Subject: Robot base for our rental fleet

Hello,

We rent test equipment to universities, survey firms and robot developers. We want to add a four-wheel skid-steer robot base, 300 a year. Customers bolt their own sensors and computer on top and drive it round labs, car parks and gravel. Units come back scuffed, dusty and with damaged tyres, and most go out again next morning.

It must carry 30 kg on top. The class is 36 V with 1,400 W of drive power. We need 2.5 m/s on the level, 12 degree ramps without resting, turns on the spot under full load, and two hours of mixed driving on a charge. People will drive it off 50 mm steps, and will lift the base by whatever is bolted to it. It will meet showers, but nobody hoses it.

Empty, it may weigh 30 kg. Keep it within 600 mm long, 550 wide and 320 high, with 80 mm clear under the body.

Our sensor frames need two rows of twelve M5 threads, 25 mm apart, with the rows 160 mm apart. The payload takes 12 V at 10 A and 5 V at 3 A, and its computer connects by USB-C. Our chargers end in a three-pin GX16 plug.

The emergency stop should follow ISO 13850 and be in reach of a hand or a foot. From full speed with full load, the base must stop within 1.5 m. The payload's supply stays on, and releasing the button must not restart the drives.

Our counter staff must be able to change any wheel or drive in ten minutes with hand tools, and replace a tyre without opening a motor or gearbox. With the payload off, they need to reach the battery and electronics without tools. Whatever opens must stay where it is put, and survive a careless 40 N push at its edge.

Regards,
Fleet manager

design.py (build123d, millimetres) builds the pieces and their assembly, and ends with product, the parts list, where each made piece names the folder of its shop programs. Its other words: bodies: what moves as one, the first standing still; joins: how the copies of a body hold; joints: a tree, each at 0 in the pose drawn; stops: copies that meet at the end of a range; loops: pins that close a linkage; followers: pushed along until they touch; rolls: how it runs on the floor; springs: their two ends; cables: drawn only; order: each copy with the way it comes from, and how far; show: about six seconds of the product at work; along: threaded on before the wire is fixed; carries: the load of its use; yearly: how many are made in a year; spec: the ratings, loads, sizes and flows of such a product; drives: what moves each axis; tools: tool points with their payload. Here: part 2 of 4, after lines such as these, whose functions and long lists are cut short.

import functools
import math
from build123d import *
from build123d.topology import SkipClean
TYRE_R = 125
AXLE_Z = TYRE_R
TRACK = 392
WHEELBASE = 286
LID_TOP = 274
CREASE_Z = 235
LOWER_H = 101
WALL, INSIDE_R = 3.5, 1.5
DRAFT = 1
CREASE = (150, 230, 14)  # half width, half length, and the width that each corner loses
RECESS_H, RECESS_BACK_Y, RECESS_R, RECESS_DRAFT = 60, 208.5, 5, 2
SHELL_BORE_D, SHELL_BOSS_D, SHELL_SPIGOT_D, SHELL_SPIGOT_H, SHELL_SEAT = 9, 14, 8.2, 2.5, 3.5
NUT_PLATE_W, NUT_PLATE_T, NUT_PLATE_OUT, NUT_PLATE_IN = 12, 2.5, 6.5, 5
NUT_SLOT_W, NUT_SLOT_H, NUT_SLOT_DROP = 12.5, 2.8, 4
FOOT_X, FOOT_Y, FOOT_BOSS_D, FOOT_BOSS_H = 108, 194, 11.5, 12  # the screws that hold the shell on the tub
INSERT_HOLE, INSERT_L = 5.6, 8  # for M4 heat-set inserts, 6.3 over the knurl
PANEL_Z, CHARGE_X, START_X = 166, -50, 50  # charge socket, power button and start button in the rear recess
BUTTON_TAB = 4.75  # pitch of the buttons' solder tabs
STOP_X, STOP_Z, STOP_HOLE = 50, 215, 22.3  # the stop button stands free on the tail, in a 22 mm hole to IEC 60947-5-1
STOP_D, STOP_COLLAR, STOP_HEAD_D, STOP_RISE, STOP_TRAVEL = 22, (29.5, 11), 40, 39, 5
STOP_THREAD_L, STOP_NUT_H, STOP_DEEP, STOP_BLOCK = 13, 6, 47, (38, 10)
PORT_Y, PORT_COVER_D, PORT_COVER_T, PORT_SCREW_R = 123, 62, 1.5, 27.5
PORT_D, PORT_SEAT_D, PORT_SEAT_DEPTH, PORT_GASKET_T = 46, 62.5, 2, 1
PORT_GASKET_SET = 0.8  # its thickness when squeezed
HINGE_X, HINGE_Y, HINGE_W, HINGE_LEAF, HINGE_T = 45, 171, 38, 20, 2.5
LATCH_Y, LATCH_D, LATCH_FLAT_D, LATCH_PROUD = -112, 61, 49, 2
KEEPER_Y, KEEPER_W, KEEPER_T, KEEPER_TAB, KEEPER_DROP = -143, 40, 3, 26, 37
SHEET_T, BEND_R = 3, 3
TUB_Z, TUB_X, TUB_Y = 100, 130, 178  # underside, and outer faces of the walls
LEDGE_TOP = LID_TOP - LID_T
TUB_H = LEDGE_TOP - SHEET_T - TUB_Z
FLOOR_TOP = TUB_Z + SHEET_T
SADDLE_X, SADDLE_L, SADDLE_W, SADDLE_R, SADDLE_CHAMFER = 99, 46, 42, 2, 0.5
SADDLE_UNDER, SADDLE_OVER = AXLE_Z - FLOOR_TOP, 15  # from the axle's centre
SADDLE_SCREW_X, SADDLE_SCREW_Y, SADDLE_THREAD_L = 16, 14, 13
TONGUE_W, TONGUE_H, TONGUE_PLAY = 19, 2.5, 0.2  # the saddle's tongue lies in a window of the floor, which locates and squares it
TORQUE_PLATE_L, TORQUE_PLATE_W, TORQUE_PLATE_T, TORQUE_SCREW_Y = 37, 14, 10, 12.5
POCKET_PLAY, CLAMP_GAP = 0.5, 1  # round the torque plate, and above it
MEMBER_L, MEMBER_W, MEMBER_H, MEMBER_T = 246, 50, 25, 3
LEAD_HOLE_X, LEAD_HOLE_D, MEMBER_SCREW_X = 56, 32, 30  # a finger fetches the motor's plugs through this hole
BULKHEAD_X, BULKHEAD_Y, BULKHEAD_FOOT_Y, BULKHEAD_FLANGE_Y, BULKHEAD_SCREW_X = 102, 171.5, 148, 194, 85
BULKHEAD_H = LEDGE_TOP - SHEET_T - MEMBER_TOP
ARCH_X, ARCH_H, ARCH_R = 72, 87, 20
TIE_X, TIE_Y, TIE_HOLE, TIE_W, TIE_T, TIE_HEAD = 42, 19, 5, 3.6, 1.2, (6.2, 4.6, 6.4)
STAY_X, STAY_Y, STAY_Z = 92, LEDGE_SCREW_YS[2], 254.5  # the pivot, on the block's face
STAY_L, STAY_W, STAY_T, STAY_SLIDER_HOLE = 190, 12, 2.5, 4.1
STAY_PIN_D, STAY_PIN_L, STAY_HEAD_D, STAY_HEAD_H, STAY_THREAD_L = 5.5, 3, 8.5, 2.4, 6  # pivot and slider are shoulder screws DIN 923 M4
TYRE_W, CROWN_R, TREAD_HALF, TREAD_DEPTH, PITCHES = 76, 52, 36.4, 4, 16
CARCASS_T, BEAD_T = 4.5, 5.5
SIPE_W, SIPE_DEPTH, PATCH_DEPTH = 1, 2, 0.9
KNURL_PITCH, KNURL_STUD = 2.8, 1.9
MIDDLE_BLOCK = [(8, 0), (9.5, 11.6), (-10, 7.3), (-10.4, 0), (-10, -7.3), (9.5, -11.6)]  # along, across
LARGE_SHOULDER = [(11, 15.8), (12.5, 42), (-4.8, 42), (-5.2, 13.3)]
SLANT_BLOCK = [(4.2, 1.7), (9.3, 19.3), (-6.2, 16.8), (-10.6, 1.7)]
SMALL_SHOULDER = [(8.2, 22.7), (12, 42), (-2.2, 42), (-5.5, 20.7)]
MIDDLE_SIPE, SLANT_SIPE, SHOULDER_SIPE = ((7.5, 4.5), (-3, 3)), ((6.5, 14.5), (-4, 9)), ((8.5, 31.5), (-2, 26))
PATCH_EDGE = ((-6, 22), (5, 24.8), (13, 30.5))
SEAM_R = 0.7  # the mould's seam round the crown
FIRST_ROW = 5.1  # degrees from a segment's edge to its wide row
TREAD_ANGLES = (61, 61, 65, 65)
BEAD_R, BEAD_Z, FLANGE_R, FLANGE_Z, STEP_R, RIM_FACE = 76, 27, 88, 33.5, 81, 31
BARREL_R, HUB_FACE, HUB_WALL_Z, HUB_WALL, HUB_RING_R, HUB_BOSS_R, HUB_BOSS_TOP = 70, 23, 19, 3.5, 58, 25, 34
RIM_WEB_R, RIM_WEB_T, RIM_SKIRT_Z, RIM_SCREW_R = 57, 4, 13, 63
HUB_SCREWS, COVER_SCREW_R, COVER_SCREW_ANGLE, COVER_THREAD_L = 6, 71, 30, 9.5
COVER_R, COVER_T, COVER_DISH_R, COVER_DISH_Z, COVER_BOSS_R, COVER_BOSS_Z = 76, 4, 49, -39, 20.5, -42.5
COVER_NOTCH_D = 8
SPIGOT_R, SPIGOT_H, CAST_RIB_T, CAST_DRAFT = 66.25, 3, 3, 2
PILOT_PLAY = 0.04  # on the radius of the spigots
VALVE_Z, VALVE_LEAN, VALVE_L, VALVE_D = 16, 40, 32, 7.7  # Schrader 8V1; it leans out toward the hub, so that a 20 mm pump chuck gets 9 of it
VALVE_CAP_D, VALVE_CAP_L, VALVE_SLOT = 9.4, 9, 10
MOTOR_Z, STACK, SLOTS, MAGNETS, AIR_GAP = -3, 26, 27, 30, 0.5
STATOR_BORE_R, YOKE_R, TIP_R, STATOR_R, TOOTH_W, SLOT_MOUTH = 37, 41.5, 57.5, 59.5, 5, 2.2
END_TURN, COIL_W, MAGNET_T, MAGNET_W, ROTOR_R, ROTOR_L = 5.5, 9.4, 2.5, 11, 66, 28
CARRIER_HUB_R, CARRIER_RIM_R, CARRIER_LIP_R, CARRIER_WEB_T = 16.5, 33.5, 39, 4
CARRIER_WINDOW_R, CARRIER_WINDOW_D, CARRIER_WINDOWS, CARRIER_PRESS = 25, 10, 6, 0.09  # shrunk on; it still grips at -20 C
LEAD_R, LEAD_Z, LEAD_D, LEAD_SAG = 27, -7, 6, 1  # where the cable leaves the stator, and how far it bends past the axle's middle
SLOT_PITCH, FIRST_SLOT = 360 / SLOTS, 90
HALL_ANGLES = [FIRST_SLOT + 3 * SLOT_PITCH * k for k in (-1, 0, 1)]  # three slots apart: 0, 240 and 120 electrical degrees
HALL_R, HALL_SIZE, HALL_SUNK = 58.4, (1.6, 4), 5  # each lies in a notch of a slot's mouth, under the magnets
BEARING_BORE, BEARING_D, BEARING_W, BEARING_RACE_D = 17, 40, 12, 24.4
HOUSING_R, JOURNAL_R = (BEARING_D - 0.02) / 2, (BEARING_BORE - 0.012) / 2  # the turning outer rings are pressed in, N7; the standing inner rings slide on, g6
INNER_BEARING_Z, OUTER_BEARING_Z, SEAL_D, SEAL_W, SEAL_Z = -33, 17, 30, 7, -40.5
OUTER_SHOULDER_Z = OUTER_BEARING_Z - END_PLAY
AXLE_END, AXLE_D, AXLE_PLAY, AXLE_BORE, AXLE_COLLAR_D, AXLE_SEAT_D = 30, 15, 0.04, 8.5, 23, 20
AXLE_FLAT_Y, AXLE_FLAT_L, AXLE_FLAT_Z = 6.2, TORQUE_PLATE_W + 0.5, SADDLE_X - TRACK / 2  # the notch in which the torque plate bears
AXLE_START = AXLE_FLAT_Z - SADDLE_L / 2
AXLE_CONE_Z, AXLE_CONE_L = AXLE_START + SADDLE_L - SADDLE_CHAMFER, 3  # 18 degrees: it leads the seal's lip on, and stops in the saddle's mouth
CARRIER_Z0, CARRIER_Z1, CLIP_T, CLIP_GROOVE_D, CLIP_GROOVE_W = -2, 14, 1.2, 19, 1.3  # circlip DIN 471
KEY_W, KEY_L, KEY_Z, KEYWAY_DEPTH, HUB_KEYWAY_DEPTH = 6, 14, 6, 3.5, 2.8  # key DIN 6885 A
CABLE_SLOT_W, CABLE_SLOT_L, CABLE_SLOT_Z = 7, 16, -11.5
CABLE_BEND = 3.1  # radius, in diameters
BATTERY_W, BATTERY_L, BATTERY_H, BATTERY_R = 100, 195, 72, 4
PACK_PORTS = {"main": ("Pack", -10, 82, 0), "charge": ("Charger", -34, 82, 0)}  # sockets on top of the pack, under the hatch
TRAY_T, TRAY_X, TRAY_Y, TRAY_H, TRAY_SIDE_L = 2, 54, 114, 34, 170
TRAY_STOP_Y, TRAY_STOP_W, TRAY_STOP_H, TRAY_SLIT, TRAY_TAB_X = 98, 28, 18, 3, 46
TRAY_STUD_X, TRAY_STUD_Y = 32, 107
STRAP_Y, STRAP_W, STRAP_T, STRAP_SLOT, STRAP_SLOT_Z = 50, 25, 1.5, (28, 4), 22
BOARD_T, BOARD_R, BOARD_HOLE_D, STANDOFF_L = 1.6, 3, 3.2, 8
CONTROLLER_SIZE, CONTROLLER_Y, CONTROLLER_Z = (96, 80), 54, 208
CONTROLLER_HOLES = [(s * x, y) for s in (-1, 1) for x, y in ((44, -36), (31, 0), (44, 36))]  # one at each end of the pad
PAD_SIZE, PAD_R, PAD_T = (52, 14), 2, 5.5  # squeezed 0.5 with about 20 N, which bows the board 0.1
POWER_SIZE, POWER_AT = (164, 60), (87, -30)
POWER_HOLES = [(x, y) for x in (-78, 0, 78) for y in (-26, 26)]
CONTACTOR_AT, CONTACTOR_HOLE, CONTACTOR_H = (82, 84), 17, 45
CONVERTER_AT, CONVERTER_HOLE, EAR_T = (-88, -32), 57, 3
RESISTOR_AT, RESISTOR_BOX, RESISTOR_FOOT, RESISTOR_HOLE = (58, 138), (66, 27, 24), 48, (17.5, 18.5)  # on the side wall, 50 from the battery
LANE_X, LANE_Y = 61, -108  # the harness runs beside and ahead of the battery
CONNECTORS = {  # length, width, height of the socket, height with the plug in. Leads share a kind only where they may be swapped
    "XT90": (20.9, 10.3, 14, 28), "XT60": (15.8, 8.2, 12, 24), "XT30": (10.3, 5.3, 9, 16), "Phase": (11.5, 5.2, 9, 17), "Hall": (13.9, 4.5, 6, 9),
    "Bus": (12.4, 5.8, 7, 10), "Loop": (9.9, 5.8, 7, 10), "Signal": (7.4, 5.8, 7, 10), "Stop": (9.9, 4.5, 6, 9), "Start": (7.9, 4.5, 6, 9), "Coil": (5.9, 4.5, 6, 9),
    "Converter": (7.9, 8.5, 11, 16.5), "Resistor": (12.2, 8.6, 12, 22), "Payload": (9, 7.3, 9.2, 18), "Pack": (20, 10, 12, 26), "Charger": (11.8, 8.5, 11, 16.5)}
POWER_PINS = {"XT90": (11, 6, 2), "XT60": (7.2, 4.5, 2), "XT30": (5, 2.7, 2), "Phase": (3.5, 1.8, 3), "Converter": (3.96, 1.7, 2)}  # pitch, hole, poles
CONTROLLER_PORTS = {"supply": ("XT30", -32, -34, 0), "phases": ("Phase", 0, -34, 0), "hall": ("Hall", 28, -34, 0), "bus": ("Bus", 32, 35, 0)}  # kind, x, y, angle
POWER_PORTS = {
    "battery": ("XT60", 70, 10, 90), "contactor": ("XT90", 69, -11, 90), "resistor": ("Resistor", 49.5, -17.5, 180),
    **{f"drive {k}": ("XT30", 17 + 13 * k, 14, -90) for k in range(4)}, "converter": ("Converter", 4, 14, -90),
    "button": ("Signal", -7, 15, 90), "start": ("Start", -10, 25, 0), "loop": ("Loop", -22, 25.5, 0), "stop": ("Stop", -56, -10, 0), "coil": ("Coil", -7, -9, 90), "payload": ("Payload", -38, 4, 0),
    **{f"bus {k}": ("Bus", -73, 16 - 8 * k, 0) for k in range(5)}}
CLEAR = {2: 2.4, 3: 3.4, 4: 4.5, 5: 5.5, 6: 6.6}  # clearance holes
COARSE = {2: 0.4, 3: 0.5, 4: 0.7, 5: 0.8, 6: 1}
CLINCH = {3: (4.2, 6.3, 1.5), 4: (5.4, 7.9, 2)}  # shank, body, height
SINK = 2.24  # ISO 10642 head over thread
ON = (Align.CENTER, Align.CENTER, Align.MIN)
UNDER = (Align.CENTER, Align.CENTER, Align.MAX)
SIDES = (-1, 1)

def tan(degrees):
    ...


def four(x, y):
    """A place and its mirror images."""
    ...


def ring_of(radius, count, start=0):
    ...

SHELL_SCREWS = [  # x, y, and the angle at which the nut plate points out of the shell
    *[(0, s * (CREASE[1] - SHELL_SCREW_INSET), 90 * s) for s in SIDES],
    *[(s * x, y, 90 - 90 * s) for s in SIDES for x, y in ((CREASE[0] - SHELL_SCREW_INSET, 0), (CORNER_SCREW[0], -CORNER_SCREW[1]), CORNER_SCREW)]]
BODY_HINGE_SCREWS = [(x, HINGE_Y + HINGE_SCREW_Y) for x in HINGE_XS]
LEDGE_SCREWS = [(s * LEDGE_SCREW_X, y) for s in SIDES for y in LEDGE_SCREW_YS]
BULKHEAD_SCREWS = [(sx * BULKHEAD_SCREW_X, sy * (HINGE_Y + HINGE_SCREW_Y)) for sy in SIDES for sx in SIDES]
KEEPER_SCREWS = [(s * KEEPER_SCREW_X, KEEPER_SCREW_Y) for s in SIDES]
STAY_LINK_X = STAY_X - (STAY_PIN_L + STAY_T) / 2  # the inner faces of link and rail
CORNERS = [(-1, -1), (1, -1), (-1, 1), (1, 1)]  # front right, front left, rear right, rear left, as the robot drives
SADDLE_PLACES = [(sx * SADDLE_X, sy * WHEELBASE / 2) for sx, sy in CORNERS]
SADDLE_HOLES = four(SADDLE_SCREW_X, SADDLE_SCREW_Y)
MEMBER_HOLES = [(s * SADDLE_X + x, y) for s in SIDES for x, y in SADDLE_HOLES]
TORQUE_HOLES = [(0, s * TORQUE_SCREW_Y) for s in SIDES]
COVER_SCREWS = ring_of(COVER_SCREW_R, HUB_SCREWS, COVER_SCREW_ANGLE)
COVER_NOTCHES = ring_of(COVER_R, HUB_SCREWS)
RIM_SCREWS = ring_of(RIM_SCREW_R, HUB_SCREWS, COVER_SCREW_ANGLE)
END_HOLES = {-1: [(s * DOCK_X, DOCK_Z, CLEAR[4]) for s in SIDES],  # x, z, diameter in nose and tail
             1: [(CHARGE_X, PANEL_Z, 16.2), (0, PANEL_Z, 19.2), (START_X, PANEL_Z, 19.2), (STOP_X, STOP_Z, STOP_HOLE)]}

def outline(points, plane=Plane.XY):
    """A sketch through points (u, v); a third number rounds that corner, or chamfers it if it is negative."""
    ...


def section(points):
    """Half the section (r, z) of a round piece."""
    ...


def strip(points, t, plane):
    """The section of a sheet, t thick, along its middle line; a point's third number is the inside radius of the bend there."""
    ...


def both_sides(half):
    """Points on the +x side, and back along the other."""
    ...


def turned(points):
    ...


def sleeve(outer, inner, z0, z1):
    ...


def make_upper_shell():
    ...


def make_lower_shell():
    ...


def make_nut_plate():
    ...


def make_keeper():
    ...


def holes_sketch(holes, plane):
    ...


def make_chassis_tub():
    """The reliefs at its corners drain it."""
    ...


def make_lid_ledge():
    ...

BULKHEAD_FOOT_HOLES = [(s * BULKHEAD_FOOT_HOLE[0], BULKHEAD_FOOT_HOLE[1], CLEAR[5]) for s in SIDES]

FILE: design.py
BULKHEAD_TOP_HOLES = [*[(x, y, CLINCH[3][0]) for x, y in BULKHEAD_SCREWS if y > 0], *[(x, y, CLINCH[4][0]) for x, y in BODY_HINGE_SCREWS]]


def make_bulkhead():
    """An arch from the cross member up to the ledge: it takes the deck's side loads to the axles, and carries the hinges."""
    mid = SHEET_T / 2
    line = [(BULKHEAD_FOOT_Y, mid), (BULKHEAD_Y, mid, BEND_R), (BULKHEAD_Y, BULKHEAD_H - mid, BEND_R), (BULKHEAD_FLANGE_Y, BULKHEAD_H - mid)]
    with BuildPart() as bulkhead:
        extrude(strip(line, SHEET_T, Plane.YZ), BULKHEAD_X, both=True)
        with BuildSketch(Plane.XZ):
            RectangleRounded(2 * ARCH_X, 2 * ARCH_H, ARCH_R)
        extrude(amount=-BULKHEAD_FLANGE_Y, mode=Mode.SUBTRACT)
        extrude(holes_sketch(BULKHEAD_FOOT_HOLES + BULKHEAD_TOP_HOLES, Plane.XY), BULKHEAD_H, mode=Mode.SUBTRACT)
    return bulkhead.part


def make_cross_member():
    half = MEMBER_W / 2
    with BuildPart() as member:
        extrude(outline(both_sides([(half, 0), (half, -MEMBER_H), (half - MEMBER_T, -MEMBER_H), (half - MEMBER_T, -MEMBER_T)]), Plane.YZ), MEMBER_L / 2, both=True)
        with Locations(*MEMBER_HOLES):
            Hole(CLEAR[5] / 2)
        with Locations(*[(s * LEAD_HOLE_X, 0) for s in SIDES]):
            CounterSinkHole(LEAD_HOLE_D / 2, LEAD_HOLE_D / 2 + 0.5, counter_sink_angle=90)
        with Locations(*[(s * MEMBER_SCREW_X, 0) for s in SIDES]):
            Hole(CLINCH[4][0] / 2)
        with Locations(*[(s * TIE_X, TIE_Y) for s in SIDES]):
            Hole(TIE_HOLE / 2)
    return member.part


def torque_plate_sketch(grow=0.0, z=0.0):
    with BuildSketch(Plane.XY.offset(z)) as plan:
        SlotOverall(TORQUE_PLATE_L + 2 * grow, TORQUE_PLATE_W + 2 * grow, rotation=90)
    return plan.sketch


def make_axle_saddle():
    """The axle slides in from +x, and the torque plate comes up through the floor into the pocket. The bore, H7, lets the motor's plugs through."""
    bottom = -SADDLE_UNDER - TONGUE_H
    with BuildPart() as saddle:
        with BuildSketch(Plane.XY.offset(-SADDLE_UNDER)):
            RectangleRounded(SADDLE_L, SADDLE_W, SADDLE_R)
        extrude(amount=SADDLE_UNDER + SADDLE_OVER)
        with Locations((0, 0, bottom)):
            Box(TONGUE_W, SADDLE_W, TONGUE_H, align=ON)
        extrude(torque_plate_sketch(POCKET_PLAY, bottom), CLAMP_GAP - AXLE_FLAT_Y - bottom, mode=Mode.SUBTRACT)
        chamfer(saddle.edges().group_by(Axis.Z)[0] + saddle.edges().group_by(Axis.Z)[-1], SADDLE_CHAMFER)
        with Locations(Plane.YZ.offset(SADDLE_L / 2)):
            CounterSinkHole(AXLE_D / 2, AXLE_D / 2 + SADDLE_CHAMFER, counter_sink_angle=90)
        with Locations(*TORQUE_HOLES):
            Hole(3)  # M6
        with Locations(*SADDLE_HOLES):
            Hole((5 - COARSE[5]) / 2)
        with Locations(*[(x, y, z) for x, y in SADDLE_HOLES for z in (-SADDLE_UNDER, SADDLE_OVER - SADDLE_THREAD_L)]):
            Cylinder(2.5, SADDLE_THREAD_L, align=ON, mode=Mode.SUBTRACT)  # M5
    return saddle.part


def make_torque_plate():
    """Two M6 screws at 7 N m press it into the axle's notch with 12 kN: that holds 50 N m without play, and the wheel cannot slide out."""
    with BuildPart() as plate:
        extrude(torque_plate_sketch(), -TORQUE_PLATE_T)
        with Locations(*TORQUE_HOLES):
            Hole(CLEAR[6] / 2)
    return plate.part


def make_battery_tray():
    mid, root = TRAY_T / 2, TRAY_STOP_Y - TRAY_T
    with BuildPart() as tray:
        with BuildSketch():
            RectangleRounded(2 * TRAY_TAB_X, 2 * TRAY_Y, 4)
            with Locations(*[(0, s * (root - 1 + 15)) for s in SIDES]):
                Rectangle(TRAY_STOP_W + 2 * TRAY_SLIT, 30, mode=Mode.SUBTRACT)
        extrude(amount=TRAY_T)
        extrude(strip(both_sides([(TRAY_X - mid, TRAY_H), (TRAY_X - mid, mid, TRAY_T)]), TRAY_T, Plane.XZ), TRAY_SIDE_L / 2, both=True)
        extrude(strip(both_sides([(TRAY_STOP_Y + mid, TRAY_STOP_H), (TRAY_STOP_Y + mid, mid, TRAY_T)]), TRAY_T, Plane.YZ), TRAY_STOP_W / 2, both=True)
        with BuildSketch(Plane.YZ):
            with Locations(*[(s * STRAP_Y, STRAP_SLOT_Z) for s in SIDES]):
                RectangleRounded(*STRAP_SLOT, 1.2)
        extrude(amount=TRAY_X, both=True, mode=Mode.SUBTRACT)
        with Locations(*four(TRAY_STUD_X, TRAY_STUD_Y)):
            Hole(CLEAR[4] / 2)
    return tray.part


# ---------------------------------------------------------------- wheel

CROWN_CENTRE = TYRE_R - CROWN_R


def tread_layer(top, bottom, width):
    """The layer of the tread between two depths under its surface."""
    with BuildPart() as layer:
        with BuildSketch(Plane.XZ.rotated((0, 0, -20))):
            with Locations((CROWN_CENTRE, 0)):
                Circle(CROWN_R - top)
                Circle(CROWN_R - bottom, mode=Mode.SUBTRACT)
                Rectangle(CROWN_R + 5, width, align=(Align.MIN, Align.CENTER), mode=Mode.INTERSECT)
        revolve(axis=Axis.Z, revolution_arc=40)
    return layer.part


def tread_row(blocks, sipes, patch=False):
    """One row of blocks across the tyre, drawn on a plane 2 outside its crown."""
    crown, mirrored = Plane.YZ.offset(TYRE_R + 2), lambda points: [[(u, s * v) for u, v in points] for s in SIDES]
    def sunk(sketch, depth):
        return extrude(sketch, 35, dir=(-1, 0, 0), mode=Mode.PRIVATE) & tread_layer(-1, depth, TYRE_W)
    with BuildSketch(crown) as plan:
        for points in blocks:
            for side in mirrored(points) if min(v for _, v in points) > 0 else [points]:
                add(outline([(u, v, 1.5 * (0 < abs(v) < TREAD_HALF)) for u, v in side]))
    with BuildSketch(crown) as cuts:
        for a, b in (side for sipe in sipes for side in mirrored(sipe)):
            with Locations(Location((Vector(a) + Vector(b)) / 2, math.degrees(math.atan2(b[1] - a[1], b[0] - a[0])))):
                Rectangle(math.dist(a, b), SIPE_W)
    hollows = [sunk(cuts.sketch, SIPE_DEPTH)]
    if patch:
        with BuildSketch(crown) as knurl:
            with BuildLine():
                ThreePointArc(*PATCH_EDGE)
                Polyline(PATCH_EDGE[2], (PATCH_EDGE[2][0], TYRE_W), (PATCH_EDGE[0][0], TYRE_W), PATCH_EDGE[0])
            make_face()
            studs = [(-2.8 + KNURL_PITCH * (i + j % 2 / 2), 24.8 + KNURL_PITCH * 0.7 * j) for j in range(6) for i in range(min(2 + j, 5))]
            with Locations(*studs):
                Polygon((-KNURL_STUD / 2, 0), (0, -KNURL_STUD / 2), (KNURL_STUD / 2, 0), (0, KNURL_STUD / 2), align=None, mode=Mode.SUBTRACT)
            mirror(about=Plane.XZ)
        hollows.append(sunk(knurl.sketch, PATCH_DEPTH))
    with BuildPart() as row:
        extrude(plan.sketch, 35, dir=(-1, 0, 0))
        add(tread_layer(0, TREAD_DEPTH + 0.6, 2 * TREAD_HALF), mode=Mode.INTERSECT)
        for hollow in hollows:
            add(hollow, mode=Mode.SUBTRACT)
    return row.part


def carcass_section(depth, bead_z, root_r, wall):
    """From bead to bead over the crown, depth under the tread's surface, with the sidewalls so much further in."""
    r, across = CROWN_R - depth, TREAD_HALF + 0.6 - wall
    shoulder = (CROWN_CENTRE + math.sqrt(r * r - across * across), across)
    heel = [(root_r, bead_z), (STEP_R + 2, bead_z), (FLANGE_R, bead_z + 3.4)]
    with BuildSketch(Plane.XZ) as shape:
        with BuildLine():
            ThreePointArc(shoulder, (CROWN_CENTRE + r, 0), (shoulder[0], -across))
            for s in SIDES:
                ThreePointArc((shoulder[0], s * across), (shoulder[0] - 5, s * (TYRE_W / 2 - 0.3 - wall)), (heel[2][0], s * heel[2][1]))
                Polyline(*[(a, s * b) for a, b in heel])
            Line((root_r, -bead_z), (root_r, bead_z))
        make_face()
    return shape.sketch


def tyre_pitch():
    """One segment of the tyre, with a wide and a slanted row of blocks."""
    half = 180 / PITCHES
    rows = tread_row([MIDDLE_BLOCK, LARGE_SHOULDER], [MIDDLE_SIPE], patch=True), tread_row([SLANT_BLOCK, SMALL_SHOULDER], [SLANT_SIPE, SHOULDER_SIPE])
    with BuildPart() as pitch:
        revolve(carcass_section(TREAD_DEPTH, BEAD_Z, BEAD_R - 0.2, 0), Axis.Z, 2 * half)  # the beads are tight on their seats
        with BuildSketch(Plane.XZ), Locations((TYRE_R - TREAD_DEPTH, 0)):
            RegularPolygon(SEAM_R, 4)
        revolve(axis=Axis.Z, revolution_arc=2 * half)
        revolve(carcass_section(TREAD_DEPTH + CARCASS_T, BEAD_Z - BEAD_T, BEAD_R - 1, BEAD_T), Axis.Z, mode=Mode.SUBTRACT)
        for k, row in enumerate(rows):
            with Locations(Rot(0, 0, FIRST_ROW + k * half)), SkipClean():
                add(row.solids(), clean=False)
    return pitch.part


def make_tyre():
    first, *others = PolarLocations(0, PITCHES) * tyre_pitch()
    with SkipClean():
        return first.fuse(*others, glue=True)


def make_inner_tube():
    with BuildPart() as tube:
        revolve(carcass_section(TREAD_DEPTH + CARCASS_T + 0.1, BEAD_Z - BEAD_T - 0.1, BEAD_R + 0.1, BEAD_T + 0.1), Axis.Z)
        revolve(carcass_section(TREAD_DEPTH + CARCASS_T + 1.3, BEAD_Z - BEAD_T - 1.3, BEAD_R + 1.3, BEAD_T + 1.3), Axis.Z, mode=Mode.SUBTRACT)
        with Locations(Location((BEAD_R, 0, VALVE_Z), (0, VALVE_LEAN - 90, 0))):
            with Locations((0, 0, -VALVE_D)):
                stem = Cylinder(VALVE_D / 2, VALVE_L + VALVE_D, align=ON, mode=Mode.PRIVATE)
            with Locations((0, 0, VALVE_L + 1 - VALVE_CAP_L)):
                add(turned([(0, 0), (VALVE_CAP_D / 2, 0), (VALVE_CAP_D / 2, VALVE_CAP_L, 1.5), (0, VALVE_CAP_L)]))
        add(stem & Cylinder(BEAD_R + 1, 2 * TYRE_W, mode=Mode.PRIVATE))
    return tube.part


def flange(side):
    """The rim's flange, from the bead seat round to its outer face."""
    return [(r, side * z, size) for r, z, size in ((BEAD_R, BEAD_Z, 0), (STEP_R + 2, BEAD_Z, 0), (FLANGE_R, BEAD_Z + 3.5, 0), (FLANGE_R, FLANGE_Z, 1), (STEP_R + 2, FLANGE_Z, 0), (STEP_R, RIM_FACE, 0))]


def spokes(points):
    root, tip = points[-1][1], points[0][1]
    lean = abs(tip - root) * tan(CAST_DRAFT)
    with BuildPart() as rib:
        extrude(section(points), CAST_RIB_T, both=True)
        extrude(outline(both_sides([(CAST_RIB_T / 2, tip), (CAST_RIB_T / 2 + lean, root)]), Plane.YZ), BEAD_R, both=True, mode=Mode.INTERSECT)
    with BuildPart() as ribs:
        with PolarLocations(0, HUB_SCREWS, start_angle=COVER_SCREW_ANGLE):
            add(rib.part)
    return ribs.part


ROTOR_Z0, ROTOR_Z1 = MOTOR_Z - ROTOR_L / 2, MOTOR_Z + ROTOR_L / 2
HUB_DISH = [(RIM_WEB_R - 1.5, HUB_WALL_Z + HUB_WALL), (HUB_BOSS_R + 0.5, HUB_WALL_Z + HUB_WALL, 3), (HUB_BOSS_R - 0.5, HUB_BOSS_TOP, 4), (0, HUB_BOSS_TOP)]  # as cast
HUB_FLOOR = [(HUB_BOSS_R + 1, HUB_WALL_Z), (HUB_RING_R - 0.4, HUB_WALL_Z, 2.5)]  # as cast

HUB_POCKET_Z = OUTER_BEARING_Z + BEARING_W + 1.8
HUB_OUTSIDE = [*flange(-1)[::-1], (BEAD_R, -17), (BARREL_R, -11), (BARREL_R, HUB_FACE, -0.8), (RIM_WEB_R - 1, HUB_FACE)]
HUB_SEAT = [(BEARING_D / 2 - 2.5, OUTER_BEARING_Z + BEARING_W), (HOUSING_R, OUTER_BEARING_Z + BEARING_W), (HOUSING_R, OUTER_BEARING_Z, -0.6), (HUB_BOSS_R - 0.5, OUTER_BEARING_Z)]
HUB_BORE = [(HUB_RING_R, ROTOR_Z1), (ROTOR_R, ROTOR_Z1), (ROTOR_R, ROTOR_Z0), (SPIGOT_R, ROTOR_Z0 - 1), (SPIGOT_R, -RIM_FACE, -0.6)]


def hub_ribs():
    return spokes([(HUB_BOSS_R - 3, HUB_BOSS_TOP - 5), (RIM_WEB_R - 7, HUB_FACE + 2), (RIM_WEB_R - 6, HUB_FACE - 1.5), (HUB_BOSS_R - 3, HUB_FACE - 1.5)])


def valve_slot(side):
    """Cast in, with draft: the ramp under the valve's stem in the hub (-1), or the notch over it in the rim half (1)."""
    def beside_stem(r):
        return r, VALVE_Z + (BEAD_R - r) * tan(VALVE_LEAN) + side * (VALVE_D / 2 + 0.6) / math.cos(math.radians(VALVE_LEAN))
    inner, outer, low, high = RIM_WEB_R - 3, BEAD_R + 3, RIM_SKIRT_Z - 6, RIM_FACE
    if side < 0:
        points = [beside_stem(inner), beside_stem(outer), (outer, high)]
    else:
        points = [(inner, low), (outer, low), beside_stem(outer), beside_stem(BARREL_R + 1), (BARREL_R + 0.5, high), (inner, high)]
    root, mouth = (low, high) if side < 0 else (high, low)
    with BuildPart() as slot:
        extrude(section(points), VALVE_SLOT, both=True)
        extrude(outline(both_sides([(VALVE_SLOT / 2, root), (VALVE_SLOT / 2 + (high - low) * tan(CAST_DRAFT), mouth)]), Plane.YZ), FLANGE_R, both=True, mode=Mode.INTERSECT)
    return slot.part


def make_hub():
    with BuildPart() as hub:
        revolve(section([*HUB_OUTSIDE, *HUB_DISH, (0, HUB_POCKET_Z), (BEARING_D / 2 - 3, HUB_POCKET_Z), *HUB_SEAT, *HUB_FLOOR, *HUB_BORE]), Axis.Z)
        add(hub_ribs())
        fillet(hub.edges(Select.NEW), INSIDE_R)
        add(valve_slot(-1), mode=Mode.SUBTRACT)
        with Locations(*[(x, y, ROTOR_Z1) for x, y in RIM_SCREWS]):
            Cylinder(2.5, HUB_FACE - ROTOR_Z1, align=ON, mode=Mode.SUBTRACT)  # M5
        with Locations(*[(x, y, -RIM_FACE) for x, y in COVER_SCREWS]):
            Cylinder(2, COVER_THREAD_L, align=ON, mode=Mode.SUBTRACT)  # M4
            Cylinder((4 - COARSE[4]) / 2, COVER_THREAD_L + 2.5, align=ON, mode=Mode.SUBTRACT)
    return hub.part


COVER_OUT = -RIM_FACE - COVER_T
COVER_DISH = [(COVER_SCREW_R - 11, COVER_OUT, 4), (COVER_DISH_R + 3, COVER_DISH_Z, 4), (COVER_BOSS_R + 2, COVER_DISH_Z, 2), (COVER_BOSS_R, COVER_BOSS_Z, 2)]  # as cast
COVER_FLOOR = [(BEARING_D / 2 + 5.5, COVER_DISH_Z + WALL, 3), (COVER_DISH_R + 2, COVER_DISH_Z + WALL, 4), (COVER_SCREW_R - 12, -RIM_FACE - 0.5), (SPIGOT_R - 4.5, -RIM_FACE - 0.5, 1.5)]  # as cast
COVER_BORE = [(BEARING_BORE / 2 + 1, COVER_BOSS_Z), (BEARING_BORE / 2 + 1, SEAL_Z), (SEAL_D / 2, SEAL_Z), (SEAL_D / 2, INNER_BEARING_Z, -0.5), (HOUSING_R, INNER_BEARING_Z),
              (HOUSING_R, INNER_BEARING_Z + BEARING_W, -0.6), (BEARING_D / 2 + 4.8, INNER_BEARING_Z + BEARING_W)]
COVER_SPIGOT = [(SPIGOT_R - 4, SPIGOT_H - RIM_FACE), (SPIGOT_R - PILOT_PLAY, SPIGOT_H - RIM_FACE, -0.6), (SPIGOT_R - PILOT_PLAY, -RIM_FACE), (COVER_R, -RIM_FACE)]


def cover_ribs():
    return spokes([(BEARING_D / 2 + 3, -26), (COVER_SCREW_R - 12, -RIM_FACE - 1), (COVER_DISH_R + 2, COVER_DISH_Z + 2.5), (BEARING_D / 2 + 3, COVER_DISH_Z + 2.5)])


def make_motor_cover():
    """It goes on with liquid sealant on its joint face"""
    with BuildPart() as cover:
        revolve(section([*COVER_BORE, *COVER_FLOOR, *COVER_SPIGOT, (COVER_R, COVER_OUT, -0.6), *COVER_DISH]), Axis.Z)
        add(cover_ribs())
        fillet(cover.edges(Select.NEW), INSIDE_R)
        with Locations(*[(x, y, -RIM_FACE) for x, y in COVER_SCREWS]):
            Hole(CLEAR[4] / 2)
        with Locations(*[(x, y, -RIM_FACE) for x, y in COVER_NOTCHES]):
            Hole(COVER_NOTCH_D / 2)  # notches to lever it off against the magnets
    return cover.part


RIM_PILOT_R = BARREL_R + PILOT_PLAY
RIM_BORE = [(RIM_WEB_R, HUB_FACE + RIM_WEB_T), (RIM_WEB_R, HUB_FACE, -0.4), (RIM_PILOT_R, HUB_FACE), (RIM_PILOT_R, RIM_SKIRT_Z, -0.5)]
RIM_SEAT = [(BEAD_R - 2.5, RIM_SKIRT_Z), (BEAD_R, RIM_SKIRT_Z + 4), *flange(1)]
RIM_DISH = [(BARREL_R + 4, RIM_FACE, 2), (BARREL_R + 2, HUB_FACE + RIM_WEB_T, 1.5)]


def make_rim_half():
    with BuildPart() as rim:
        revolve(section([*RIM_BORE, *RIM_SEAT, *RIM_DISH]), Axis.Z)
        add(valve_slot(1), mode=Mode.SUBTRACT)
        with Locations(*[(x, y, HUB_FACE) for x, y in RIM_SCREWS]):
            Hole(CLEAR[5] / 2)
    return rim.part


COLLAR_Z = INNER_BEARING_Z + BEARING_W
AXLE_SHANK_R, AXLE_SEAT_R = (AXLE_D - AXLE_PLAY) / 2, AXLE_SEAT_D / 2 - 0.01
AXLE_INNER_END = [(AXLE_SHANK_R, AXLE_START, -1), (AXLE_SHANK_R, AXLE_CONE_Z), (JOURNAL_R, AXLE_CONE_Z + AXLE_CONE_L), (JOURNAL_R, COLLAR_Z), (AXLE_COLLAR_D / 2, COLLAR_Z, -0.4)]
AXLE_OUTER_END = [(AXLE_COLLAR_D / 2, CARRIER_Z0, -0.3), (AXLE_SEAT_R, CARRIER_Z0), (AXLE_SEAT_R, OUTER_SHOULDER_Z, -0.3), (JOURNAL_R, OUTER_SHOULDER_Z), (JOURNAL_R, AXLE_END, -0.8)]


def make_axle():
    with BuildPart() as axle:
        revolve(section([(AXLE_BORE / 2, AXLE_START, -0.5), *AXLE_INNER_END, *AXLE_OUTER_END, (AXLE_BORE / 2, AXLE_END, -0.5)]), Axis.Z)
        add(sleeve(AXLE_SEAT_D + 2, CLIP_GROOVE_D, CARRIER_Z1, CARRIER_Z1 + CLIP_GROOVE_W), mode=Mode.SUBTRACT)
        with Locations((0, -AXLE_FLAT_Y, AXLE_FLAT_Z)):
            Box(AXLE_D, AXLE_D, AXLE_FLAT_L, align=(Align.CENTER, Align.MAX, Align.CENTER), mode=Mode.SUBTRACT)
        with BuildSketch(Plane.XZ.offset(AXLE_SEAT_D / 2 - KEYWAY_DEPTH)):
            with Locations((0, KEY_Z)):
                SlotOverall(KEY_L, KEY_W, rotation=90)
        extrude(amount=KEY_W, mode=Mode.SUBTRACT)
        with BuildSketch(Plane.XZ):
            with Locations((0, CABLE_SLOT_Z)):
                SlotOverall(CABLE_SLOT_L, CABLE_SLOT_W, rotation=90)
        extrude(amount=-AXLE_COLLAR_D, mode=Mode.SUBTRACT)
    return axle.part


def make_cable_potting():
    """Fills the axle's slot round the motor cable: it keeps the cable off the edges, grips it, and seals the motor."""
    bend = CABLE_BEND * LEAD_D
    with BuildPart() as potting:
        with BuildSketch(Plane.XZ):
            with Locations((0, CABLE_SLOT_Z)):
                SlotOverall(CABLE_SLOT_L, CABLE_SLOT_W, rotation=90)
        extrude(amount=-AXLE_COLLAR_D)
        with Locations((0, 0, CABLE_SLOT_Z)):
            Cylinder(AXLE_COLLAR_D / 2, CABLE_SLOT_L + 2, mode=Mode.INTERSECT)
            Cylinder(AXLE_BORE / 2, CABLE_SLOT_L + 2)
        with Locations(Location((0, bend - LEAD_SAG, LEAD_Z - bend), (0, 90, 0))):
            Torus(bend, LEAD_D / 2 + 0.1, mode=Mode.SUBTRACT)
    return potting.part


STACK_Z0, STACK_Z1 = MOTOR_Z - STACK / 2, MOTOR_Z + STACK / 2
CARRIER_R = STATOR_BORE_R + CARRIER_PRESS / 2
CARRIER_TOP = CARRIER_Z1 - 1
CARRIER_POCKET = [(CARRIER_HUB_R + 0.4, CARRIER_TOP - CARRIER_WEB_T, 2), (CARRIER_RIM_R - 0.9, CARRIER_TOP - CARRIER_WEB_T, 2)]  # as cast
CARRIER_OUTSIDE = [(CARRIER_RIM_R, STACK_Z0), (CARRIER_R, STACK_Z0, -0.8), (CARRIER_R, STACK_Z1), (CARRIER_LIP_R, STACK_Z1), (CARRIER_LIP_R, CARRIER_TOP, -0.4)]


def carrier_windows():
    with BuildPart() as windows:
        with Locations(*[(x, y, CARRIER_TOP - CARRIER_WEB_T - 1) for x, y in ring_of(CARRIER_WINDOW_R, CARRIER_WINDOWS)]):
            Cone(CARRIER_WINDOW_D / 2 + 0.3, CARRIER_WINDOW_D / 2, CARRIER_WEB_T + 2, align=ON)
    return windows.part


def make_stator_carrier():
    bore = AXLE_SEAT_D / 2
    with BuildPart() as carrier:
        revolve(section([(bore, CARRIER_Z0, -0.6), (CARRIER_HUB_R, CARRIER_Z0), *CARRIER_POCKET, *CARRIER_OUTSIDE, (CARRIER_HUB_R, CARRIER_TOP), (CARRIER_HUB_R - 1, CARRIER_Z1), (bore, CARRIER_Z1)]), Axis.Z)
        add(carrier_windows(), mode=Mode.SUBTRACT)
        with Locations((0, 0, CARRIER_Z0)):
            Box(KEY_W, bore + HUB_KEYWAY_DEPTH, CARRIER_Z1 - CARRIER_Z0, align=(Align.CENTER, Align.MAX, Align.MIN), mode=Mode.SUBTRACT)
    return carrier.part


def hall_places():
    """The tip of each Hall sensor."""
    return [Rot(0, 0, angle) * Pos(HALL_R, 0, STACK_Z0 + HALL_SUNK) for angle in HALL_ANGLES]


def make_stator_core():
    with BuildPart() as core:
        with BuildSketch(Plane.XY.offset(STACK_Z0)):
            Circle(STATOR_R)
            Circle(STATOR_BORE_R, mode=Mode.SUBTRACT)
            spread = tan(180 / SLOTS)
            slot = [(STATOR_R + 1, SLOT_MOUTH / 2), (TIP_R + 0.5, SLOT_MOUTH / 2), *[(r, r * spread - TOOTH_W / 2 - 0.05) for r in (TIP_R - 0.7, YOKE_R)]]
            with PolarLocations(0, SLOTS, start_angle=FIRST_SLOT):
                add(outline([*slot, *[(r, -v) for r, v in slot[::-1]]]), mode=Mode.SUBTRACT)
        extrude(amount=STACK)
        with Locations(*hall_places()):
            Box(HALL_SIZE[0] + 1, HALL_SIZE[1] + 0.2, HALL_SUNK, align=UNDER, mode=Mode.SUBTRACT)
    return core.part


def make_stator_winding():
    with BuildPart() as coil:
        with BuildSketch(Plane.YZ.offset(YOKE_R + 1)):
            with Locations((0, MOTOR_Z)):
                RectangleRounded(COIL_W, STACK + 2 * END_TURN, 4)
                Rectangle(TOOTH_W + 0.3, STACK, mode=Mode.SUBTRACT)
        extrude(amount=TIP_R - YOKE_R - 2.5)
    with BuildPart() as winding:
        with PolarLocations(0, SLOTS, start_angle=FIRST_SLOT + SLOT_PITCH / 2):
            add(coil.part)
        add(sleeve(2 * YOKE_R + 8, 2 * YOKE_R + 4, STACK_Z1 + 2, STACK_Z1 + 4))  # the links from coil to coil
    return winding.part


def make_hall_board():
    """Three Hall sensors in the slots' mouths, a thermistor between two coils, and the block in which phases and sensor wires meet the cable."""
    face = STACK_Z0 - END_TURN
    with BuildPart() as board:
        with BuildSketch(Plane.XY.offset(face)):
            Circle(STATOR_R - 0.5)
            Circle(LEAD_R, mode=Mode.SUBTRACT)
            add(outline(both_sides([(5, 0), (5 + STATOR_R * tan(3 * SLOT_PITCH), STATOR_R)])), mode=Mode.INTERSECT)
        extrude(amount=-BOARD_T)
        with Locations(*hall_places()):
            Box(*HALL_SIZE, END_TURN + HALL_SUNK, align=UNDER)
        with Locations(Rot(0, 0, FIRST_SLOT + SLOT_PITCH) * Pos(TIP_R - 5, 0, face)):
            Cylinder(1.3, END_TURN + HALL_SUNK, align=ON)
        with Locations((0, LEAD_R + 2.5, face - BOARD_T)):
            Box(12, 5, LEAD_Z + 4.5 - face + BOARD_T, align=ON)
    return board.part


def make_rotor_ring():
    outer, inner = ROTOR_R - 0.03, STATOR_R + AIR_GAP + MAGNET_T
    return turned([(inner, ROTOR_Z0), (outer, ROTOR_Z0), (outer, ROTOR_Z1, -0.8), (inner, ROTOR_Z1)])


def make_rotor_magnets():
    face = STATOR_R + AIR_GAP
    with BuildPart() as magnets:
        with BuildSketch(Plane.XY.offset(STACK_Z0)):
            Circle(face + MAGNET_T)
            Circle(face, mode=Mode.SUBTRACT)
            with PolarLocations(face, MAGNETS):
                Rectangle(2 * MAGNET_T - 0.8, 2 * math.pi * face / MAGNETS - MAGNET_W, mode=Mode.SUBTRACT)
        extrude(amount=STACK)
    return magnets.part


def make_bearing_inner_ring():
    return sleeve(BEARING_RACE_D, BEARING_BORE, 0, BEARING_W)


def make_bearing_outer_ring():
    race, shield, outer = BEARING_RACE_D / 2 + 0.1, 16.3, BEARING_D / 2
    return turned([(race, 0.3), (shield, 0.3), (shield, 0), (outer, 0), (outer, BEARING_W), (shield, BEARING_W), (shield, BEARING_W - 0.3), (race, BEARING_W - 0.3)])


def make_shaft_seal():
    r, room = BEARING_BORE / 2, (SEAL_D - BEARING_BORE) / 2
    ring = [(0.93, 0), (1, 0.1), (1, 0.9), (0.93, 1), (0.76, 1), (0.72, 0.95), (0.72, 0.28)]
    lip = [(0.3, 0.28), (0.25, 0.42), (0.3, 0.56), (0.41, 0.66), (0.36, 0.88), (0.3, 0.95), (0.23, 0.95), (0, 0.72), (0.2, 0.28), (0.22, 0)]
    return turned([*[(r + a * room, b * SEAL_W) for a, b in ring], *[(r + a * SEAL_W, b * SEAL_W) for a, b in lip]])


def make_circlip():
    inner, lug, gap = CLIP_GROOVE_D / 2, 4, 3.6
    with BuildPart() as ring:
        with BuildSketch():
            with Locations((0, 0.5)):
                Circle(inner + 2.1)
            Rectangle(gap + 2 * lug, inner + 2 * lug, align=(Align.CENTER, Align.MAX))
            Circle(inner + lug, mode=Mode.INTERSECT)
            Circle(inner, mode=Mode.SUBTRACT)
            Rectangle(gap, inner + 2 * lug, align=(Align.CENTER, Align.MAX), mode=Mode.SUBTRACT)
            with Locations(*[(s * (gap + lug) / 2, -inner - 1.3) for s in SIDES]):
                Circle(1, mode=Mode.SUBTRACT)
        extrude(amount=CLIP_T)
    return ring.part


def make_key():
    with BuildPart() as key:
        with BuildSketch():
            SlotOverall(KEY_L, KEY_W)
        extrude(amount=KEY_W)
    return key.part


# ---------------------------------------------------------------- electrics


def board(size, holes, ports):
    with BuildPart() as bare:
        with BuildSketch():
            RectangleRounded(*size, BOARD_R)
            with Locations(*holes):
                Circle(BOARD_HOLE_D / 2, mode=Mode.SUBTRACT)
            for kind, x, y, angle in (p for p in ports.values() if p[0] in POWER_PINS):
                with Locations(Location((x, y), angle)), GridLocations(POWER_PINS[kind][0], 0, POWER_PINS[kind][2], 1):
                    Circle(POWER_PINS[kind][1] / 2, mode=Mode.SUBTRACT)
        extrude(amount=BOARD_T)
    return bare.part


def make_motor_controller():
    return board(CONTROLLER_SIZE, CONTROLLER_HOLES, CONTROLLER_PORTS)


def make_power_board():
    return board(POWER_SIZE, POWER_HOLES, POWER_PORTS)


def make_thermal_pad():
    with BuildPart() as pad:
        with BuildSketch():
            RectangleRounded(*PAD_SIZE, PAD_R)
        extrude(amount=PAD_T)
    return pad.part


def keyed(kind, inset, z):
    """A connector's plan; two cut corners key it."""
    length, width = (size / 2 - inset for size in CONNECTORS[kind][:2])
    return outline([(-length, -width), (length, -width, -width / 2), (length, width, -width / 2), (-length, width)], Plane.XY.offset(z))


@functools.cache
def make_socket(kind):
    with BuildPart() as socket:
        extrude(keyed(kind, 0, 0), CONNECTORS[kind][2])
        extrude(keyed(kind, 0.8, 2), CONNECTORS[kind][2], mode=Mode.SUBTRACT)
    return socket.part


@functools.cache
def make_plug(kind):
    _, _, mouth, top = CONNECTORS[kind]
    with BuildPart() as plug:
        extrude(keyed(kind, 0.8, 2), mouth - 2)
        extrude(keyed(kind, 0, mouth), top - mouth)
        chamfer(plug.edges().group_by(Axis.Z)[0], 0.4)
    return plug.part


def make_battery():
    with BuildPart() as pack:
        Box(BATTERY_W, BATTERY_L, BATTERY_H, align=ON)
        fillet(pack.edges(), BATTERY_R)
        for kind, x, y, angle in PACK_PORTS.values():
            with Locations(Location((x, y, BATTERY_H), angle)):
                add(make_socket(kind))
    return pack.part


def make_battery_strap():
    """Hook-and-loop webbing over the pack; each end passes a slot of the tray and is doubled back."""
    mid = STRAP_T / 2
    inner, outer, turn = BATTERY_W / 2 + mid, TRAY_X + mid, STRAP_SLOT_Z + STRAP_SLOT[1] / 2 - mid
    with BuildPart() as strap:
        extrude(strip(both_sides([(inner, TRAY_T + BATTERY_H + mid, BATTERY_R), (inner, turn, 0), (outer, turn, 0), (outer, TRAY_H + 3), (inner + STRAP_T + 0.2, TRAY_H + 12), (inner + STRAP_T + 0.2, BATTERY_H - 8)][::-1]), STRAP_T, Plane.XZ), STRAP_W / 2, both=True)
    return strap.part


def eared(body, hole):
    """A boxed unit (length, width, height) on a foot with a hole at each end."""
    with BuildPart() as unit:
        with BuildSketch():
            RectangleRounded(2 * hole + 12, min(body[1], 24), 4)
            with Locations((-hole, 0), (hole, 0)):
                Circle(CLEAR[4] / 2, mode=Mode.SUBTRACT)
        extrude(amount=EAR_T)
        with BuildSketch():
            RectangleRounded(body[0], body[1], 3)
        extrude(amount=body[2])
        chamfer(unit.edges().group_by(Axis.Z)[-1], 1)
    return unit.part


FUSE_BOX, ADAPTER_BOX, CONVERTER_BOX = (48, 26, 24), (48, 28, 14), (100, 56, 28)


def make_fuse_holder():
    with BuildPart() as holder:
        add(eared(FUSE_BOX, MEMBER_SCREW_X))
        with Locations(*[(s * 15, -FUSE_BOX[1] / 2, FUSE_BOX[2] - 6) for s in SIDES]):
            Cylinder(4.5, 6, rotation=(90, 0, 0))  # boots over the ring terminals
    return holder.part


def make_bus_adapter():
    with BuildPart() as adapter:
        add(eared(ADAPTER_BOX, MEMBER_SCREW_X))
        with Locations((-10, 0, ADAPTER_BOX[2])):
            Box(9, 3.4, 13, mode=Mode.SUBTRACT)  # USB-C socket for the user's computer
    return adapter.part


def make_converter():
    with BuildPart() as converter:
        add(eared(CONVERTER_BOX, CONVERTER_HOLE))
        with Locations((-8, 0, CONVERTER_BOX[2])):
            with GridLocations(0, 7, 1, 7):
                Box(CONVERTER_BOX[0] - 16, 4, 14, mode=Mode.SUBTRACT)  # fins
        with Locations((CONVERTER_BOX[0] / 2 - 8, 0, CONVERTER_BOX[2])):
            Box(*CONNECTORS["XT30"][1::-1], 14, mode=Mode.SUBTRACT)  # 12 V socket for the payload
    return converter.part


def make_contactor():
    with BuildPart() as contactor:
        with BuildSketch():
            RectangleRounded(2 * CONTACTOR_HOLE + 12, 2 * CONTACTOR_HOLE + 12, 6)
            with Locations(*[(s * CONTACTOR_HOLE, s * CONTACTOR_HOLE) for s in SIDES]):
                Circle(CLEAR[4] / 2, mode=Mode.SUBTRACT)
        extrude(amount=EAR_T)
        Cylinder(18, CONTACTOR_H, align=ON)
        with Locations((0, 0, CONTACTOR_H)):
            Box(2, 30, 10, align=ON)
            with Locations((-9, 0), (9, 0)):
                Cylinder(5.5, 9, align=ON)  # boots over the M5 main terminals
    return contactor.part


def make_brake_resistor():
    length, width, height = RESISTOR_BOX
    with BuildPart() as resistor:
        Box(length, RESISTOR_FOOT, EAR_T, align=ON)
        Box(length, width, height, align=ON)
        with Locations((0, 0, height)), GridLocations(0, 5, 1, 5):
            Box(length, 2.5, 6, mode=Mode.SUBTRACT)  # fins
        with Locations(*four(*RESISTOR_HOLE)):
            Hole(CLEAR[4] / 2)
    return resistor.part


def make_cable_tie():
    """Through the cross member's web, round its flange and round the leads that run behind it."""
    web, flange_y, lane = TIE_Y + TIE_T / 2, MEMBER_W / 2, LANE_Y + WHEELBASE / 2 + 2.2
    loop = [(web, 7), (lane - 7.2, 21.6), (lane - 4.8, 21.6), (lane, 8), (lane, -5.5), (flange_y, -MEMBER_H), (flange_y - MEMBER_T, -MEMBER_H), (web, -MEMBER_T - 1)]
    with BuildPart() as tie:
        with BuildSketch(Plane.YZ):
            add(offset(outline(loop), TIE_T, mode=Mode.PRIVATE))
            add(outline(loop), mode=Mode.SUBTRACT)
        extrude(amount=TIE_W / 2, both=True)
        with Locations((0, lane, 1)):
            Box(*TIE_HEAD, align=(Align.CENTER, Align.MIN, Align.CENTER))
    return tie.part


def hexagon_nut(thread, flats, height, z=0.0):
    with BuildPart() as nut:
        with BuildSketch(Plane.XY.offset(z)):
            RegularPolygon(flats / 2, 6, major_radius=False)
        extrude(amount=height)
        corner = flats * 0.58
        edge = min(height / 3, (corner - flats / 2) * 0.8)
        revolve(section([(thread / 2, z), (flats / 2, z), (corner, z + edge), (corner, z + height - edge), (flats / 2, z + height), (thread / 2, z + height)]), Axis.Z, mode=Mode.INTERSECT)
    return nut.part


# The rear controls are drawn from the panel's outer face


def make_stop_body():
    r, top = STOP_COLLAR[0] / 2, STOP_COLLAR[1]
    floor = top - 1 - STOP_TRAVEL
    return turned([(0, -STOP_THREAD_L), (STOP_D / 2, -STOP_THREAD_L), (STOP_D / 2, 0), (r, 0), (r, top, 1.2), (9.15, top), (9.15, floor), (0, floor)])


def make_stop_head():
    r, stem = STOP_HEAD_D / 2, STOP_COLLAR[1] - 1
    return turned([(0, stem), (9, stem), (9, 20), (r, 20, 1.5), (r, STOP_RISE, 9.5), (0, STOP_RISE)])


def make_stop_nut():
    with BuildPart() as nut:
        add(sleeve(29, STOP_D, -WALL - STOP_NUT_H, -WALL))
        with PolarLocations(14.5, 12):
            Cylinder(1.5, 2 * STOP_THREAD_L, mode=Mode.SUBTRACT)
    return nut.part


def make_stop_contacts():
    with BuildPart() as contacts:
        with Locations((0, 0, -STOP_THREAD_L)):
            Box(STOP_COLLAR[0], STOP_COLLAR[0], 6, align=UNDER)
            fillet(contacts.edges().filter_by(Axis.Z), 2)
            with GridLocations(0, STOP_BLOCK[1], 1, 2):
                Box(STOP_BLOCK[0], STOP_BLOCK[1] - 0.3, STOP_DEEP - STOP_THREAD_L, align=UNDER)
        with Locations((0, 0, -STOP_DEEP)), GridLocations(STOP_BLOCK[0] - 10, STOP_BLOCK[1], 2, 2):
            Cylinder(3.25, 2, mode=Mode.SUBTRACT)  # sunk terminal screws
    return contacts.part


def make_power_switch():
    with BuildPart() as switch:
        revolve(section([(0, -30), (8.5, -30), (8.5, -16), (9.5, -16), (9.5, 0), (11, 0), (11, 2, -0.8), (7.35, 2), (7.35, -3), (0, -3)]), Axis.Z)
        with Locations(*[(k * BUTTON_TAB, 0, -30) for k in (-1, 0, 1)]):
            Box(0.5, 2.8, 7, align=UNDER)
    return switch.part


def make_power_button():
    return turned([(0, -0.5), (7.25, -0.5), (7.25, 2.3, 0.25), (0, 2.3)])


def make_power_nut():
    return hexagon_nut(19, 22, 3, -WALL - 3)


def make_charge_socket():
    """GX16 with three pins."""
    with BuildPart() as socket:
        revolve(section([(0, -11), (8, -11), (8, -WALL - 2.5), (9.5, -WALL - 2.5), (9.5, -WALL), (8, -WALL), (8, 8, -0.4), (6.6, 8), (6.6, -2.5), (0, -2.5)]), Axis.Z)
        with Locations(*[(x, y, -15.5) for x, y in ring_of(3.8, 3, 30)]):
            Cylinder(1, 21.5, align=ON)
        with Locations((0, 6.6, 0)):
            Box(2.2, 1.2, 9, align=ON, mode=Mode.SUBTRACT)  # the plug's key
    return socket.part


def make_charge_nut():
    return hexagon_nut(16, 18, 2)


# ---------------------------------------------------------------- standard fasteners


def screw(d, length, head, socket_z, key):
    with BuildPart() as piece:
        revolve(section([(0, -length), (d / 2, -length, -0.12 * d), *head, (0, head[-1][1])]), Axis.Z)
        with BuildSketch(Plane.XY.offset(socket_z)):
            RegularPolygon(key / 2, 6, major_radius=False)
        extrude(amount=d, mode=Mode.SUBTRACT)
    return piece.part


@functools.cache
def make_cap_screw(d, length):
    head, key = {4: (7, 3), 5: (8.5, 4), 6: (10, 5)}[d]
    return screw(d, length, [(d / 2, 0), (head / 2, 0), (head / 2, d, -0.1 * d)], 0.45 * d, key)


@functools.cache
def make_button_screw(d, length):
    head, key = {3: (5.7, 2), 4: (7.6, 2.5), 5: (9.5, 3)}[d]
    return screw(d, length, [(d / 2, 0), (head / 2, 0), (head / 2, 0.08 * d), (0.43 * head, 0.28 * d), (0.33 * head, 0.44 * d), (0.62 * key, 0.55 * d)], 0.22 * d, key)


@functools.cache
def make_countersunk_screw(d, length):
    return screw(d, length, [(d / 2, (1 - SINK) * d / 2), (SINK * d / 2, 0)], -0.44 * d, 0.65 * d)


def make_shoulder_screw():
    top = STAY_PIN_L + STAY_HEAD_H
    with BuildPart() as piece:
        revolve(section([(0, -STAY_THREAD_L), (2, -STAY_THREAD_L, -0.4), (2, 0), (STAY_PIN_D / 2, 0), (STAY_PIN_D / 2, STAY_PIN_L), (STAY_HEAD_D / 2, STAY_PIN_L), (STAY_HEAD_D / 2, top, 0.5), (0, top)]), Axis.Z)
        with Locations((0, 0, top)):
            Box(STAY_HEAD_D, 1, STAY_HEAD_H / 2, align=UNDER, mode=Mode.SUBTRACT)
    return piece.part


def make_clinch_nut(d):
    shank, body, height = CLINCH[d]
    return turned([(d / 2, -0.9), (shank / 2, -0.9), (shank / 2, 0), (body / 2, 0), (body / 2, height), (d / 2, height)])


def make_standoff():
    return sleeve(CLINCH[3][0], 3, 0, STANDOFF_L)


def make_stud():
    return turned([(0, 0), (2, 0), (2, 12, -0.45), (0, 12)])


def make_lock_nut():
    with BuildPart() as nut:
        add(hexagon_nut(4, 7, 3.2))
        revolve(section([(2, 3.2), (3.3, 3.2), (2.8, 5), (2, 5)]), Axis.Z)
    return nut.part


def make_insert():
    return sleeve(INSERT_HOLE, 4, -INSERT_L, 0)


# ---------------------------------------------------------------- where everything stands


def facing(point, z_dir, x_dir):
    return Plane(point, x_dir=x_dir, z_dir=z_dir).location


def upright(points, z):
    return [Pos(x, y, z) for x, y, *_ in points]


def inverted(points, z):
    return [Pos(x, y, z) * Rot(180, 0, 0) for x, y, *_ in points]


def in_recess(side, x, z):
    """On the back wall of the nose's (-1) or the tail's (1) recess."""
    return facing((x, side * (RECESS_BACK_Y + (z - CREASE_Z + LOWER_H) * tan(RECESS_DRAFT)), z), (0, side, -tan(RECESS_DRAFT)), (1, 0, 0))


WHEELS = [facing((sx * TRACK / 2, sy * WHEELBASE / 2, AXLE_Z), (sx, 0, 0), (0, 0, 1)) for sx, sy in CORNERS]

TYRES = [facing(wheel.position, (-1, 0, 0), (0, -1, 0)) * Rot(0, 0, angle - FIRST_ROW) for wheel, angle in zip(WHEELS, TREAD_ANGLES)]
STATORS = [wheel * Rot(0, 0, -90) for wheel in WHEELS]  # the axle's notch looks down, its cable slot up
SADDLES = [Location((x, y, AXLE_Z), 180 * (x < 0)) for x, y in SADDLE_PLACES]
RESISTOR = facing((SHEET_T - TUB_X, *RESISTOR_AT), (1, 0, 0), (0, 1, 0))
CONTROLLERS = [facing((sx * (TUB_X - STANDOFF_L), sy * CONTROLLER_Y, CONTROLLER_Z), (-sx, 0, 0), (0, -sx, 0)) for sx, sy in CORNERS]
POWER = Pos(*POWER_AT, TUB_Z + STANDOFF_L) * Rot(0, 0, 90)
LATCH = Pos(0, LATCH_Y, LID_TOP)
HINGES = [Pos(s * HINGE_X, HINGE_Y, LID_TOP) for s in SIDES]
STAY_PIVOTS = [facing((s * STAY_X, STAY_Y, STAY_Z), (-s, 0, 0), (0, -1, 0)) for s in SIDES]
STAY_LINKS = [at * Pos(0, 0, STAY_X - STAY_LINK_X - STAY_T) for at in STAY_PIVOTS]
STAY_SLIDERS = [at * Pos(STAY_L, 0, STAY_T) for at in STAY_LINKS]
BATTERY_Z = FLOOR_TOP + TRAY_T
PACK_PLUGS = {name: Location((x, y, BATTERY_Z + BATTERY_H), angle) for name, (_, x, y, angle) in PACK_PORTS.items()}
PANEL = in_recess(1, 0, PANEL_Z)
DOCK_SCREWS = [in_recess(-1, x, z) for x, z, _ in END_HOLES[-1]]
STOP_AT = facing((STOP_X, CREASE[1] - (CREASE_Z - STOP_Z) * tan(DRAFT), STOP_Z), (0, 1, -tan(DRAFT)), (1, 0, 0))
PORT_COVER_TOP = LID_TOP - PORT_SEAT_DEPTH + PORT_GASKET_SET + PORT_COVER_T


def port(board_at, kind, x, y, angle):
    return board_at * Pos(x, y, BOARD_T) * Rot(0, 0, angle)


BOARD_PORTS = [*[(f"Motor controller-{k + 1}", at, CONTROLLER_PORTS) for k, at in enumerate(CONTROLLERS)], ("Power board-1", POWER, POWER_PORTS)]
PORTS = {kind: [(name, port(at, *p)) for name, at, ports in BOARD_PORTS for p in ports.values() if p[0] == kind] for kind in CONNECTORS}


def copies(piece, places):
    return [at * piece for at in places]


def in_wheels(*places):
    return [wheel * at for wheel in WHEELS for at in places or [Pos()]]


if __name__ == "__main__":
    bearings = in_wheels(Pos(0, 0, INNER_BEARING_Z), Pos(0, 0, OUTER_BEARING_Z))
    ports = {kind: [at for _, at in places] for kind, places in PORTS.items()}
    assembly = Compound(children=[
        Pos(0, 0, TUB_Z) * make_chassis_tub(),  # Chassis tub-1
        Pos(0, 0, CREASE_Z) * make_lower_shell(),  # Lower shell-1
        Pos(0, 0, CREASE_Z) * make_upper_shell(),  # Upper shell-1
        *copies(make_nut_plate(), [Location((x, y, CREASE_Z - NUT_SLOT_DROP - NUT_PLATE_T), angle) for x, y, angle in SHELL_SCREWS]),  # Nut plate
        *copies(make_cap_screw(4, 12), upright(SHELL_SCREWS, CREASE_Z + SHELL_SEAT)),  # Shell screw
        *copies(make_insert(), inverted(four(FOOT_X, FOOT_Y), CREASE_Z - LOWER_H)),  # Shell insert
        *copies(make_button_screw(4, 10), inverted(four(FOOT_X, FOOT_Y), CREASE_Z - LOWER_H - SHEET_T)),  # Foot screw
        Pos(0, 0, LEDGE_TOP) * make_lid_ledge(),  # Lid ledge-1
        *copies(make_clinch_nut(3), inverted(LEDGE_SCREWS + BULKHEAD_SCREWS, TUB_Z + TUB_H - SHEET_T)),  # Ledge nut
        *copies(make_countersunk_screw(3, 8), upright(LEDGE_SCREWS + BULKHEAD_SCREWS, LEDGE_TOP)),  # Ledge screw
        *copies(make_countersunk_screw(3, 8), upright(KEEPER_SCREWS, LEDGE_TOP)),  # Keeper screw
        Pos(0, KEEPER_Y, LEDGE_TOP - SHEET_T) * make_keeper(),  # Keeper-1
